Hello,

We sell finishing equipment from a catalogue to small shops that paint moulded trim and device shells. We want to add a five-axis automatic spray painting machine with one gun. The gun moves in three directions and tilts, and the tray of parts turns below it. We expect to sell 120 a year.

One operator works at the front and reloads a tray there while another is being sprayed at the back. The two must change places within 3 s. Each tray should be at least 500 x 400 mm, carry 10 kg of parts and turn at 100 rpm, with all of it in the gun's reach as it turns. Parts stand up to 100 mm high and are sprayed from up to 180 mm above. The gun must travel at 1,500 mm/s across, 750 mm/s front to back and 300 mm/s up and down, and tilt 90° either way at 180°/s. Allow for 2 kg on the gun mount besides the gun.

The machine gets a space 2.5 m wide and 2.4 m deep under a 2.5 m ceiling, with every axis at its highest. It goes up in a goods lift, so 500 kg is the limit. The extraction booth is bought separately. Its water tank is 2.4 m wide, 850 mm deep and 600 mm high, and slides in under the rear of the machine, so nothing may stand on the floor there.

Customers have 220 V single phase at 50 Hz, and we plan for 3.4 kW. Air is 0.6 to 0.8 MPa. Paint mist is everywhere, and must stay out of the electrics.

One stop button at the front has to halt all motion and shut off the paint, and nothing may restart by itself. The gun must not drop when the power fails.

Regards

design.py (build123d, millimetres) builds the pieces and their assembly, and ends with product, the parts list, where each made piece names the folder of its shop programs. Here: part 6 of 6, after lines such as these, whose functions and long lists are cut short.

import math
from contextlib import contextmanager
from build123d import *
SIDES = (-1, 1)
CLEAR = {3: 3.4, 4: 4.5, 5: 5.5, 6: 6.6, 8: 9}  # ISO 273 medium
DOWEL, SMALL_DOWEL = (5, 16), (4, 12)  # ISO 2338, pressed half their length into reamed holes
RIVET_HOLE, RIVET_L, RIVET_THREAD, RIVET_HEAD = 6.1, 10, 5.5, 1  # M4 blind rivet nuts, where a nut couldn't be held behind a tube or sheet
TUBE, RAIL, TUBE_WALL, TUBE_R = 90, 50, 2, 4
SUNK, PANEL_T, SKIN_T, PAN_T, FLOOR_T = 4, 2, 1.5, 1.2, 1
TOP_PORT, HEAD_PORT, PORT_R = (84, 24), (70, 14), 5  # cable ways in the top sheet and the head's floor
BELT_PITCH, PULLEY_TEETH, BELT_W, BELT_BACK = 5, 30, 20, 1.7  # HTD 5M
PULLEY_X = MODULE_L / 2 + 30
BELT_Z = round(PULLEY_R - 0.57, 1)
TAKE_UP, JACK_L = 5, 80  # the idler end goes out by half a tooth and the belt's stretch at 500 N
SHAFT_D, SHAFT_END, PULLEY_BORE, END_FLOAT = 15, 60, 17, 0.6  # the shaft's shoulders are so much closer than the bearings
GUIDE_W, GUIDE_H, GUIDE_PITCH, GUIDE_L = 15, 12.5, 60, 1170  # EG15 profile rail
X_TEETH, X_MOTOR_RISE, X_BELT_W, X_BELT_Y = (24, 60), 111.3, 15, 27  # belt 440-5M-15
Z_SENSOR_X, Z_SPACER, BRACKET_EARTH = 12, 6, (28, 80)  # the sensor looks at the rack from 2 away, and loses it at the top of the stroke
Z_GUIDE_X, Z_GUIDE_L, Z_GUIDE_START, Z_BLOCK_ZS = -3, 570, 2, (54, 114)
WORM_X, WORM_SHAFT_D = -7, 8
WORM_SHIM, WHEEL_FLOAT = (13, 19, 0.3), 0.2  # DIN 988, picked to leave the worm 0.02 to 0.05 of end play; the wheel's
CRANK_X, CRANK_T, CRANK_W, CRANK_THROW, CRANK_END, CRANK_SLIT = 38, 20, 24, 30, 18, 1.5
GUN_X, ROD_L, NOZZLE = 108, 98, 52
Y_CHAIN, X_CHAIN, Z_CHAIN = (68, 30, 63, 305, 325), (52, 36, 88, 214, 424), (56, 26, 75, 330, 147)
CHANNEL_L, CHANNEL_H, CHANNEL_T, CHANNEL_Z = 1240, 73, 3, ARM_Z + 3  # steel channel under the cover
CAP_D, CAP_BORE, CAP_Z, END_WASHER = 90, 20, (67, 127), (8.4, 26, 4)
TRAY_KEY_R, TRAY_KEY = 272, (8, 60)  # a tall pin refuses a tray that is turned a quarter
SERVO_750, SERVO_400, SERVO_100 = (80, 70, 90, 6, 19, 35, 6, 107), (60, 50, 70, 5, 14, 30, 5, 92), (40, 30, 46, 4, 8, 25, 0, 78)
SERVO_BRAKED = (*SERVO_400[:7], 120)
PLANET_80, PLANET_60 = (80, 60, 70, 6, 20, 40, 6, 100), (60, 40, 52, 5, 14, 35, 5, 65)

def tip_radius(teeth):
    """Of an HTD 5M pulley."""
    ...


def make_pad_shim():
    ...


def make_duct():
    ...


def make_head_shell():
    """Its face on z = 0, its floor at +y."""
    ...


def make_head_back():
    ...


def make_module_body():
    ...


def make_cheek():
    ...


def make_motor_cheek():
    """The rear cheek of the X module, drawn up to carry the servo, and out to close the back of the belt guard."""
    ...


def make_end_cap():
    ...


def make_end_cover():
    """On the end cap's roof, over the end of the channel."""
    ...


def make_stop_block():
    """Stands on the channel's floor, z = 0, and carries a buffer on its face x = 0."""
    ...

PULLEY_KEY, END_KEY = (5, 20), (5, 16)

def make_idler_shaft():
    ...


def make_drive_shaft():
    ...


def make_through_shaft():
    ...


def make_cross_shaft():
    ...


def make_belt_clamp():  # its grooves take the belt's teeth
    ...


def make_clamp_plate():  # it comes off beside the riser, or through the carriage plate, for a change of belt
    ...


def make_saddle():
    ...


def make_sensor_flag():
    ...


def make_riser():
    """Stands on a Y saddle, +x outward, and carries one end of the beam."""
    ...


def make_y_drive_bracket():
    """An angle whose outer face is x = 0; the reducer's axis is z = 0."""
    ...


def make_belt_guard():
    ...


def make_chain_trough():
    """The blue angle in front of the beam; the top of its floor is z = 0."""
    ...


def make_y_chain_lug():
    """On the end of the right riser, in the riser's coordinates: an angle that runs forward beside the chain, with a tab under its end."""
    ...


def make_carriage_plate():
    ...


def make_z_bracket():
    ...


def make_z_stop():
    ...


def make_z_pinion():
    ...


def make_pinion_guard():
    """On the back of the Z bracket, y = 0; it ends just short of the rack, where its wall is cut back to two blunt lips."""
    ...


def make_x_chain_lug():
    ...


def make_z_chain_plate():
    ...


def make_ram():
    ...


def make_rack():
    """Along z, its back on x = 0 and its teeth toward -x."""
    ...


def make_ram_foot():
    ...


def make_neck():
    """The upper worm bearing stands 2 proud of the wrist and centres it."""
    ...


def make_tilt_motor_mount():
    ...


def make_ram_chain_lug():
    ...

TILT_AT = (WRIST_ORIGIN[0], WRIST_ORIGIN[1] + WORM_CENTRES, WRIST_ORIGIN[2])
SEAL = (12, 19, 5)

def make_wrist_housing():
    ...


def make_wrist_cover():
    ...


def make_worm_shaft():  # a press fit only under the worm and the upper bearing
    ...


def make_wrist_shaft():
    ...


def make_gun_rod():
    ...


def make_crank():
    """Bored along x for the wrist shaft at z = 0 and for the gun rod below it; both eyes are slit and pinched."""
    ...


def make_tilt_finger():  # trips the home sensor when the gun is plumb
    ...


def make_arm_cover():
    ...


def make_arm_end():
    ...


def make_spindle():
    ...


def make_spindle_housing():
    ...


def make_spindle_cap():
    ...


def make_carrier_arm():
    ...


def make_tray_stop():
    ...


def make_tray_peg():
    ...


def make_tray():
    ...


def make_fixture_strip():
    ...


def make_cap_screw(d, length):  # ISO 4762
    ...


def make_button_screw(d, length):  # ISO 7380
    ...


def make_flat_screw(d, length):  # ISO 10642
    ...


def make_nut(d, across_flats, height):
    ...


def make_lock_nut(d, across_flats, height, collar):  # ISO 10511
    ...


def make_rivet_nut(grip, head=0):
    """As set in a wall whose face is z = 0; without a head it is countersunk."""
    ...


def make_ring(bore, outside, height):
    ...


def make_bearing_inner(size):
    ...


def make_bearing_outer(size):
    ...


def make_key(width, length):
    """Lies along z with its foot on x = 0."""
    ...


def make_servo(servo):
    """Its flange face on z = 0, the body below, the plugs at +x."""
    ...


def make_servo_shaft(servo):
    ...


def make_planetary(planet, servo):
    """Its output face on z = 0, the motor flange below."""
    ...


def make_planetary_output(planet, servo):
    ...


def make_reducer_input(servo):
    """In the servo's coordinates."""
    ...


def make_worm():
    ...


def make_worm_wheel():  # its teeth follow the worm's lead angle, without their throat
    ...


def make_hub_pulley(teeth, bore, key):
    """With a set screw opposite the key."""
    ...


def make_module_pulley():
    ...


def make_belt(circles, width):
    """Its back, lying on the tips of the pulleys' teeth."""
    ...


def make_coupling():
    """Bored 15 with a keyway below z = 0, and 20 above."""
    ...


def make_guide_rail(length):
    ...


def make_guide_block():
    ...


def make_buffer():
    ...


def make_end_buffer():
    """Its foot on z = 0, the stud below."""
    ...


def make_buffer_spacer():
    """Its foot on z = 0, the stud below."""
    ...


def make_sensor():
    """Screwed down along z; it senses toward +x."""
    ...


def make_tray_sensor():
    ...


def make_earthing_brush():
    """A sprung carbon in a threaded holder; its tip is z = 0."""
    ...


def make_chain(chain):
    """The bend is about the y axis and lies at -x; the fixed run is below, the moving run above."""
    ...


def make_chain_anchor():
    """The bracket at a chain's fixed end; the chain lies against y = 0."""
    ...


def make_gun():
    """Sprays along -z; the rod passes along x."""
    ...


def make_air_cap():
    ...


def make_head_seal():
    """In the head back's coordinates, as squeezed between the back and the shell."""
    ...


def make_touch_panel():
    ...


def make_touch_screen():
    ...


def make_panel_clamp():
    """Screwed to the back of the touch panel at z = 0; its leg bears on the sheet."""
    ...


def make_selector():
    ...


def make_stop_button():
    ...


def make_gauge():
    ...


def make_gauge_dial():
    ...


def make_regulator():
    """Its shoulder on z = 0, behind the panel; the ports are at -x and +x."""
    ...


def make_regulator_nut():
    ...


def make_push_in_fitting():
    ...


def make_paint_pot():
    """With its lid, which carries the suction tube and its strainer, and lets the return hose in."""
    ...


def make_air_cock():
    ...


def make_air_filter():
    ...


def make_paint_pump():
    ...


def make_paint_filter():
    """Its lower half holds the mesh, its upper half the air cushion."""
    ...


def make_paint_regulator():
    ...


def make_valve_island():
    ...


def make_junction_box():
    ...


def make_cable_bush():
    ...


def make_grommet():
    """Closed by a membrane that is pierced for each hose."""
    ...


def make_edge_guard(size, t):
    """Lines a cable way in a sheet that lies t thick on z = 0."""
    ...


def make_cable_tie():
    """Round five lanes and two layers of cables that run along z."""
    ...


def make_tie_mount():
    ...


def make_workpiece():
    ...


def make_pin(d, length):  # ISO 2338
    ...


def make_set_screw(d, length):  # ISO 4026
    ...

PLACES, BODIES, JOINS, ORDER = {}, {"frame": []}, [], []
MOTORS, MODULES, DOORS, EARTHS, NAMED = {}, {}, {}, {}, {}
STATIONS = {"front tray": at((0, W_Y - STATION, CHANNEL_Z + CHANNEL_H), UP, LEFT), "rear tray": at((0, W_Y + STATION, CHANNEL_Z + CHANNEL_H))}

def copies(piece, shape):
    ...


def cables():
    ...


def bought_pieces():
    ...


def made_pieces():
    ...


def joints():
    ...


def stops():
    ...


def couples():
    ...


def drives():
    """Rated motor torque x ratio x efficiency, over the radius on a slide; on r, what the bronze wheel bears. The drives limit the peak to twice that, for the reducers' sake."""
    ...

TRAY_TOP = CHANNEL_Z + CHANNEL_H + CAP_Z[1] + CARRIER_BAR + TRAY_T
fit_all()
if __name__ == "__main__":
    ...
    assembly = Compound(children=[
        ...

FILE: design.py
        *copies("Servo 400", make_servo(SERVO_400)),  # Servo 400
        *copies("Servo 400 shaft", make_servo_shaft(SERVO_400)),  # Servo 400 shaft
        *copies("Spindle", make_spindle()),  # Spindle
        *copies("Bearing 6005 outer", make_bearing_outer("6005")),  # Bearing 6005 outer
        *copies("Bearing 6005 inner", make_bearing_inner("6005")),  # Bearing 6005 inner
        *copies("Spindle housing", make_spindle_housing()),  # Spindle housing
        *copies("Tray sensor", make_tray_sensor()),  # Tray sensor
        *copies("Earthing brush", make_earthing_brush()),  # Earthing brush
        *copies("Cable bush", make_cable_bush()),  # Cable bush
        *copies("Arm cover", make_arm_cover()),  # Arm cover
        *copies("Arm end", make_arm_end()),  # Arm end
        *copies("Spindle cap", make_spindle_cap()),  # Spindle cap
        *copies("End washer", make_ring(*END_WASHER)),  # End washer
        *copies("Carrier arm", make_carrier_arm()),  # Carrier arm
        *copies("Tray stop", make_tray_stop()),  # Tray stop
        *copies("Tray peg", make_tray_peg()),  # Tray peg
        *copies("Tray", make_tray()),  # Tray
        *copies("Fixture strip", make_fixture_strip()),  # Fixture strip
        *copies("Workpiece", make_workpiece()),  # Workpiece
        *copies("Gauge", make_gauge()),  # Gauge
        *copies("Gauge dial", make_gauge_dial()),  # Gauge dial
        *copies("Regulator", make_regulator()),  # Regulator
        *copies("Regulator nut", make_regulator_nut()),  # Regulator nut
        *copies("Push-in fitting", make_push_in_fitting()),  # Push-in fitting
        *copies("Duct", make_duct()),  # Duct
        *copies("Valve island", make_valve_island()),  # Valve island
        *copies("Air filter", make_air_filter()),  # Air filter
        *copies("Paint pump", make_paint_pump()),  # Paint pump
        *copies("Grommet", make_grommet()),  # Grommet
        *copies("Head shell", make_head_shell()),  # Head shell
        *copies("Head edge guard", make_edge_guard(HEAD_PORT, SKIN_T)),  # Head edge guard
        *copies("Touch panel", make_touch_panel()),  # Touch panel
        *copies("Touch screen", make_touch_screen()),  # Touch screen
        *copies("Panel clamp", make_panel_clamp()),  # Panel clamp
        *copies("Selector", make_selector()),  # Selector
        *copies("Button nut", make_ring(22, 29, 6)),  # Button nut
        *copies("Stop button", make_stop_button()),  # Stop button
        *copies("Head back", make_head_back()),  # Head back
        *copies("Head seal", make_head_seal()),  # Head seal
        *copies("Air cock", make_air_cock()),  # Air cock
        *copies("Paint filter", make_paint_filter()),  # Paint filter
        *copies("Paint regulator", make_paint_regulator()),  # Paint regulator
        *copies("Pad shim", make_pad_shim()),  # Pad shim
        *copies("Module body", make_module_body()),  # Module body
        *copies("Guide rail", make_guide_rail(GUIDE_L)),  # Guide rail
        *copies("Guide block", make_guide_block()),  # Guide block
        *copies("Stop block", make_stop_block()),  # Stop block
        *copies("End buffer", make_end_buffer()),  # End buffer
        *copies("Buffer spacer", make_buffer_spacer()),  # Buffer spacer
        *copies("Buffer", make_buffer()),  # Buffer
        *copies("Belt clamp", make_belt_clamp()),  # Belt clamp
        *copies("Cheek", make_cheek()),  # Cheek
        *copies("Bearing 6902 outer", make_bearing_outer("6902")),  # Bearing 6902 outer
        *copies("Bearing 6902 inner", make_bearing_inner("6902")),  # Bearing 6902 inner
        *copies("Drive shaft", make_drive_shaft()),  # Drive shaft
        *copies("Module pulley", make_module_pulley()),  # Module pulley
        *copies("End cap", make_end_cap()),  # End cap
        *copies("Idler shaft", make_idler_shaft()),  # Idler shaft
        *copies("Module belt", make_belt([(s * PULLEY_X, 0, BELT_Z) for s in SIDES], BELT_W)),  # Module belt
        *copies("Saddle", make_saddle()),  # Saddle
        *copies("Clamp plate", make_clamp_plate()),  # Clamp plate
        *copies("End cover", make_end_cover()),  # End cover
        *copies("Coupling", make_coupling()),  # Coupling
        *copies("Cross shaft", make_cross_shaft()),  # Cross shaft
        *copies("Through shaft", make_through_shaft()),  # Through shaft
        *copies("Sensor", make_sensor()),  # Sensor
        *copies("Y drive bracket", make_y_drive_bracket()),  # Y drive bracket
        *copies("Riser", make_riser()),  # Riser
        *copies("Sensor flag", make_sensor_flag()),  # Sensor flag
        *copies("Y chain lug", make_y_chain_lug()),  # Y chain lug
        *copies("Motor cheek", make_motor_cheek()),  # Motor cheek
        *copies("Chain trough", make_chain_trough()),  # Chain trough
        *copies("Motor pulley", make_hub_pulley(X_TEETH[0], SERVO_750[4], SERVO_750[6])),  # Motor pulley
        *copies("Beam pulley", make_hub_pulley(X_TEETH[1], SHAFT_D, END_KEY[0])),  # Beam pulley
        *copies("Motor belt", make_belt([(0, 0, tip_radius(X_TEETH[1])), (0, X_MOTOR_RISE, tip_radius(X_TEETH[0]))], X_BELT_W)),  # Motor belt
        *copies("Belt guard", make_belt_guard()),  # Belt guard
        *copies("Carriage plate", make_carriage_plate()),  # Carriage plate
        *copies("Z bracket", make_z_bracket()),  # Z bracket
        *copies("Z stop", make_z_stop()),  # Z stop
        *copies("Sensor spacer", make_ring(CLEAR[4], 16, Z_SPACER)),  # Sensor spacer
        *copies("Reducer 60", make_planetary(PLANET_60, SERVO_400)),  # Reducer 60
        *copies("Reducer 60 output", make_planetary_output(PLANET_60, SERVO_400)),  # Reducer 60 output
        *copies("Reducer 60 input", make_reducer_input(SERVO_400)),  # Reducer 60 input
        *copies("Servo 400 braked", make_servo(SERVO_BRAKED)),  # Servo 400 braked
        *copies("Servo 400 braked shaft", make_servo_shaft(SERVO_BRAKED)),  # Servo 400 braked shaft
        *copies("Z pinion", make_z_pinion()),  # Z pinion
        *copies("Pinion guard", make_pinion_guard()),  # Pinion guard
        *copies("Ram", make_ram()),  # Ram
        *copies("Ram rail", make_guide_rail(Z_GUIDE_L)),  # Ram rail
        *copies("Rack", make_rack()),  # Rack
        *copies("Ram chain lug", make_ram_chain_lug()),  # Ram chain lug
        *copies("Neck", make_neck()),  # Neck
        *copies("Ram foot", make_ram_foot()),  # Ram foot
        *copies("Wrist housing", make_wrist_housing()),  # Wrist housing
        *copies("Bearing 698 outer", make_bearing_outer("698")),  # Bearing 698 outer
        *copies("Bearing 698 inner", make_bearing_inner("698")),  # Bearing 698 inner
        *copies("Worm shaft", make_worm_shaft()),  # Worm shaft
        *copies("Worm", make_worm()),  # Worm
        *copies("Worm pin", make_pin(3, 10)),  # Worm pin
        *copies("Worm shim", make_ring(*WORM_SHIM)),  # Worm shim
        *copies("Bearing 6801 outer", make_bearing_outer("6801")),  # Bearing 6801 outer
        *copies("Bearing 6801 inner", make_bearing_inner("6801")),  # Bearing 6801 inner
        *copies("Wrist shaft", make_wrist_shaft()),  # Wrist shaft
        *copies("Worm wheel", make_worm_wheel()),  # Worm wheel
        *copies("Wrist cover", make_wrist_cover()),  # Wrist cover
        *copies("Shaft seal", make_ring(*SEAL)),  # Shaft seal
        *copies("Tilt coupling", make_ring(WORM_SHAFT_D, 19, 28)),  # Tilt coupling
        *copies("Tilt motor mount", make_tilt_motor_mount()),  # Tilt motor mount
        *copies("Servo 100", make_servo(SERVO_100)),  # Servo 100
        *copies("Servo 100 shaft", make_servo_shaft(SERVO_100)),  # Servo 100 shaft
        *copies("Crank", make_crank()),  # Crank
        *copies("Tilt finger", make_tilt_finger()),  # Tilt finger
        *copies("Gun rod", make_gun_rod()),  # Gun rod
        *copies("Gun", make_gun()),  # Gun
        *copies("Air cap", make_air_cap()),  # Air cap
        *copies("Junction box", make_junction_box()),  # Junction box
        *copies("X chain lug", make_x_chain_lug()),  # X chain lug
        *copies("Z chain plate", make_z_chain_plate()),  # Z chain plate
        *copies("Tie mount", make_tie_mount()),  # Tie mount
        *copies("Chain anchor", make_chain_anchor()),  # Chain anchor
        *copies("Y chain", make_chain(Y_CHAIN)),  # Y chain
        *copies("X chain", make_chain(X_CHAIN)),  # X chain
        *copies("Z chain", make_chain(Z_CHAIN)),  # Z chain
        *copies("Cable tie", make_cable_tie()),  # Cable tie
        *copies("Paint pot", make_paint_pot()),  # Paint pot
        *copies("Arm rivet nut", make_rivet_nut(CHANNEL_T, RIVET_HEAD)),  # Arm rivet nut
        *copies("Button screw M3x6", make_button_screw(3, 6)),  # Button screw M3x6
        *copies("Button screw M3x8", make_button_screw(3, 8)),  # Button screw M3x8
        *copies("Button screw M4x6", make_button_screw(4, 6)),  # Button screw M4x6
        *copies("Button screw M4x10", make_button_screw(4, 10)),  # Button screw M4x10
        *copies("Button screw M4x12", make_button_screw(4, 12)),  # Button screw M4x12
        *copies("Button screw M4x35", make_button_screw(4, 35)),  # Button screw M4x35
        *copies("Cap screw M3x14", make_cap_screw(3, 14)),  # Cap screw M3x14
        *copies("Cap screw M4x8", make_cap_screw(4, 8)),  # Cap screw M4x8
        *copies("Cap screw M4x10", make_cap_screw(4, 10)),  # Cap screw M4x10
        *copies("Cap screw M4x12", make_cap_screw(4, 12)),  # Cap screw M4x12
        *copies("Cap screw M4x14", make_cap_screw(4, 14)),  # Cap screw M4x14
        *copies("Cap screw M4x16", make_cap_screw(4, 16)),  # Cap screw M4x16
        *copies("Cap screw M4x20", make_cap_screw(4, 20)),  # Cap screw M4x20
        *copies("Cap screw M4x25", make_cap_screw(4, 25)),  # Cap screw M4x25
        *copies("Cap screw M4x30", make_cap_screw(4, 30)),  # Cap screw M4x30
        *copies("Cap screw M4x40", make_cap_screw(4, 40)),  # Cap screw M4x40
        *copies("Cap screw M5x10", make_cap_screw(5, 10)),  # Cap screw M5x10
        *copies("Cap screw M5x16", make_cap_screw(5, 16)),  # Cap screw M5x16
        *copies("Cap screw M5x18", make_cap_screw(5, 18)),  # Cap screw M5x18
        *copies("Cap screw M5x20", make_cap_screw(5, 20)),  # Cap screw M5x20
        *copies("Cap screw M5x25", make_cap_screw(5, 25)),  # Cap screw M5x25
        *copies("Cap screw M5x65", make_cap_screw(5, 65)),  # Cap screw M5x65
        *copies("Cap screw M6x16", make_cap_screw(6, 16)),  # Cap screw M6x16
        *copies("Cap screw M6x20", make_cap_screw(6, 20)),  # Cap screw M6x20
        *copies("Cap screw M6x25", make_cap_screw(6, 25)),  # Cap screw M6x25
        *copies("Cap screw M8x20", make_cap_screw(8, 20)),  # Cap screw M8x20
        *copies("Cap screw M8x25", make_cap_screw(8, 25)),  # Cap screw M8x25
        *copies("Cap screw M8x30", make_cap_screw(8, 30)),  # Cap screw M8x30
        *copies("Dowel 4x12", make_pin(*SMALL_DOWEL)),  # Dowel 4x12
        *copies("Dowel 5x16", make_pin(*DOWEL)),  # Dowel 5x16
        *copies("Dowel 8x60", make_pin(*TRAY_KEY)),  # Dowel 8x60
        *copies("Flat screw M3x8", make_flat_screw(3, 8)),  # Flat screw M3x8
        *copies("Flat screw M4x12", make_flat_screw(4, 12)),  # Flat screw M4x12
        *copies("Flat screw M4x14", make_flat_screw(4, 14)),  # Flat screw M4x14
        *copies("Flat screw M4x16", make_flat_screw(4, 16)),  # Flat screw M4x16
        *copies("Flat screw M5x25", make_flat_screw(5, 25)),  # Flat screw M5x25
        *copies("Head rivet nut", make_rivet_nut(SKIN_T, RIVET_HEAD)),  # Head rivet nut
        *copies("Jack screw M5x80", make_cap_screw(5, JACK_L)),  # Jack screw M5x80
        *copies("Key 4x14", make_key(4, 14)),  # Key 4x14
        *copies("Key 5x16", make_key(5, 16)),  # Key 5x16
        *copies("Key 5x20", make_key(5, 20)),  # Key 5x20
        *copies("Key 5x30", make_key(5, 30)),  # Key 5x30
        *copies("Key 6x28", make_key(6, 28)),  # Key 6x28
        *copies("Key 14x50", make_key(14, 50)),  # Key 14x50
        *copies("Lock nut M4", make_lock_nut(4, 7, 3.2, 1.8)),  # Lock nut M4
        *copies("Lock nut M6", make_lock_nut(6, 10, 5.2, 1.8)),  # Lock nut M6
        *copies("Nut M3", make_nut(3, 5.5, 2.4)),  # Nut M3
        *copies("Nut M4", make_nut(4, 7, 3.2)),  # Nut M4
        *copies("Nut M5", make_nut(5, 8, 4.7)),  # Nut M5
        *copies("Nut M8x1", make_nut(8, 13, 4)),  # Nut M8x1
        *copies("Nut M12x1", make_nut(12, 17, 4)),  # Nut M12x1
        *copies("Nut M16", make_nut(16, 24, 14.8)),  # Nut M16
        *copies("Nut M20x1.5", make_nut(20, 24, 5)),  # Nut M20x1.5
        *copies("Rivet nut", make_rivet_nut(TUBE_WALL)),  # Rivet nut
        *copies("Set screw M4x4", make_set_screw(4, 4)),  # Set screw M4x4
        *copies("Set screw M4x5", make_set_screw(4, 5)),  # Set screw M4x5
        *copies("Set screw M4x6", make_set_screw(4, 6)),  # Set screw M4x6
        *copies("Set screw M4x8", make_set_screw(4, 8)),  # Set screw M4x8
        *copies("Set screw M6x16", make_set_screw(6, 16)),  # Set screw M6x16
    ])
    product = {
        "name": "Five-axis spray painting machine",
        "yearly": 120,
        "pieces": {**made_pieces(), **bought_pieces()},
        "bodies": BODIES,
        "joins": JOINS,
        "joints": joints(),
        "stops": stops(),
        "couples": couples(),
        "drives": drives(),
        "tools": [{"on": "Gun-1", "at": [TILT_AT[0] + GUN_X, TILT_AT[1], TILT_AT[2] - CRANK_THROW - NOZZLE], "payload_kg": 2},
                  *[{"on": NAMED[tray], "at": [0, place.position.Y, TRAY_TOP], "payload_kg": 10} for tray, place in STATIONS.items()]],
        "carries": [{"on": [NAMED[tray]], "newtons": 100} for tray in STATIONS],
        "cables": cables(),
        "order": ORDER,
        "show": [
            {"move": {"x": -600, "y": -100, "z": 20, "r": 25}, "seconds": 0.8},
            {"move": {"x": 0, "y": 20, "r": 10}, "seconds": 0.6},
            {"move": {"x": -600, "y": 160, "r": -10}, "seconds": 0.7},
            {"move": {"x": 0, "y": 330, "r": -35, "rear tray": 90}, "seconds": 0.9},
            {"move": {"x": -300, "y": -280, "z": -40, "r": 60, "rear tray": 360}, "seconds": 1.2},
            {"move": {"x": 0, "y": 0, "z": 180, "r": 0}, "seconds": 0.8},
            {"move": {"w": 180, "front tray": 90}, "seconds": 2.2}],
        "spec": {"grams": 400000, "volts": 220, "watts": 3400},
    }
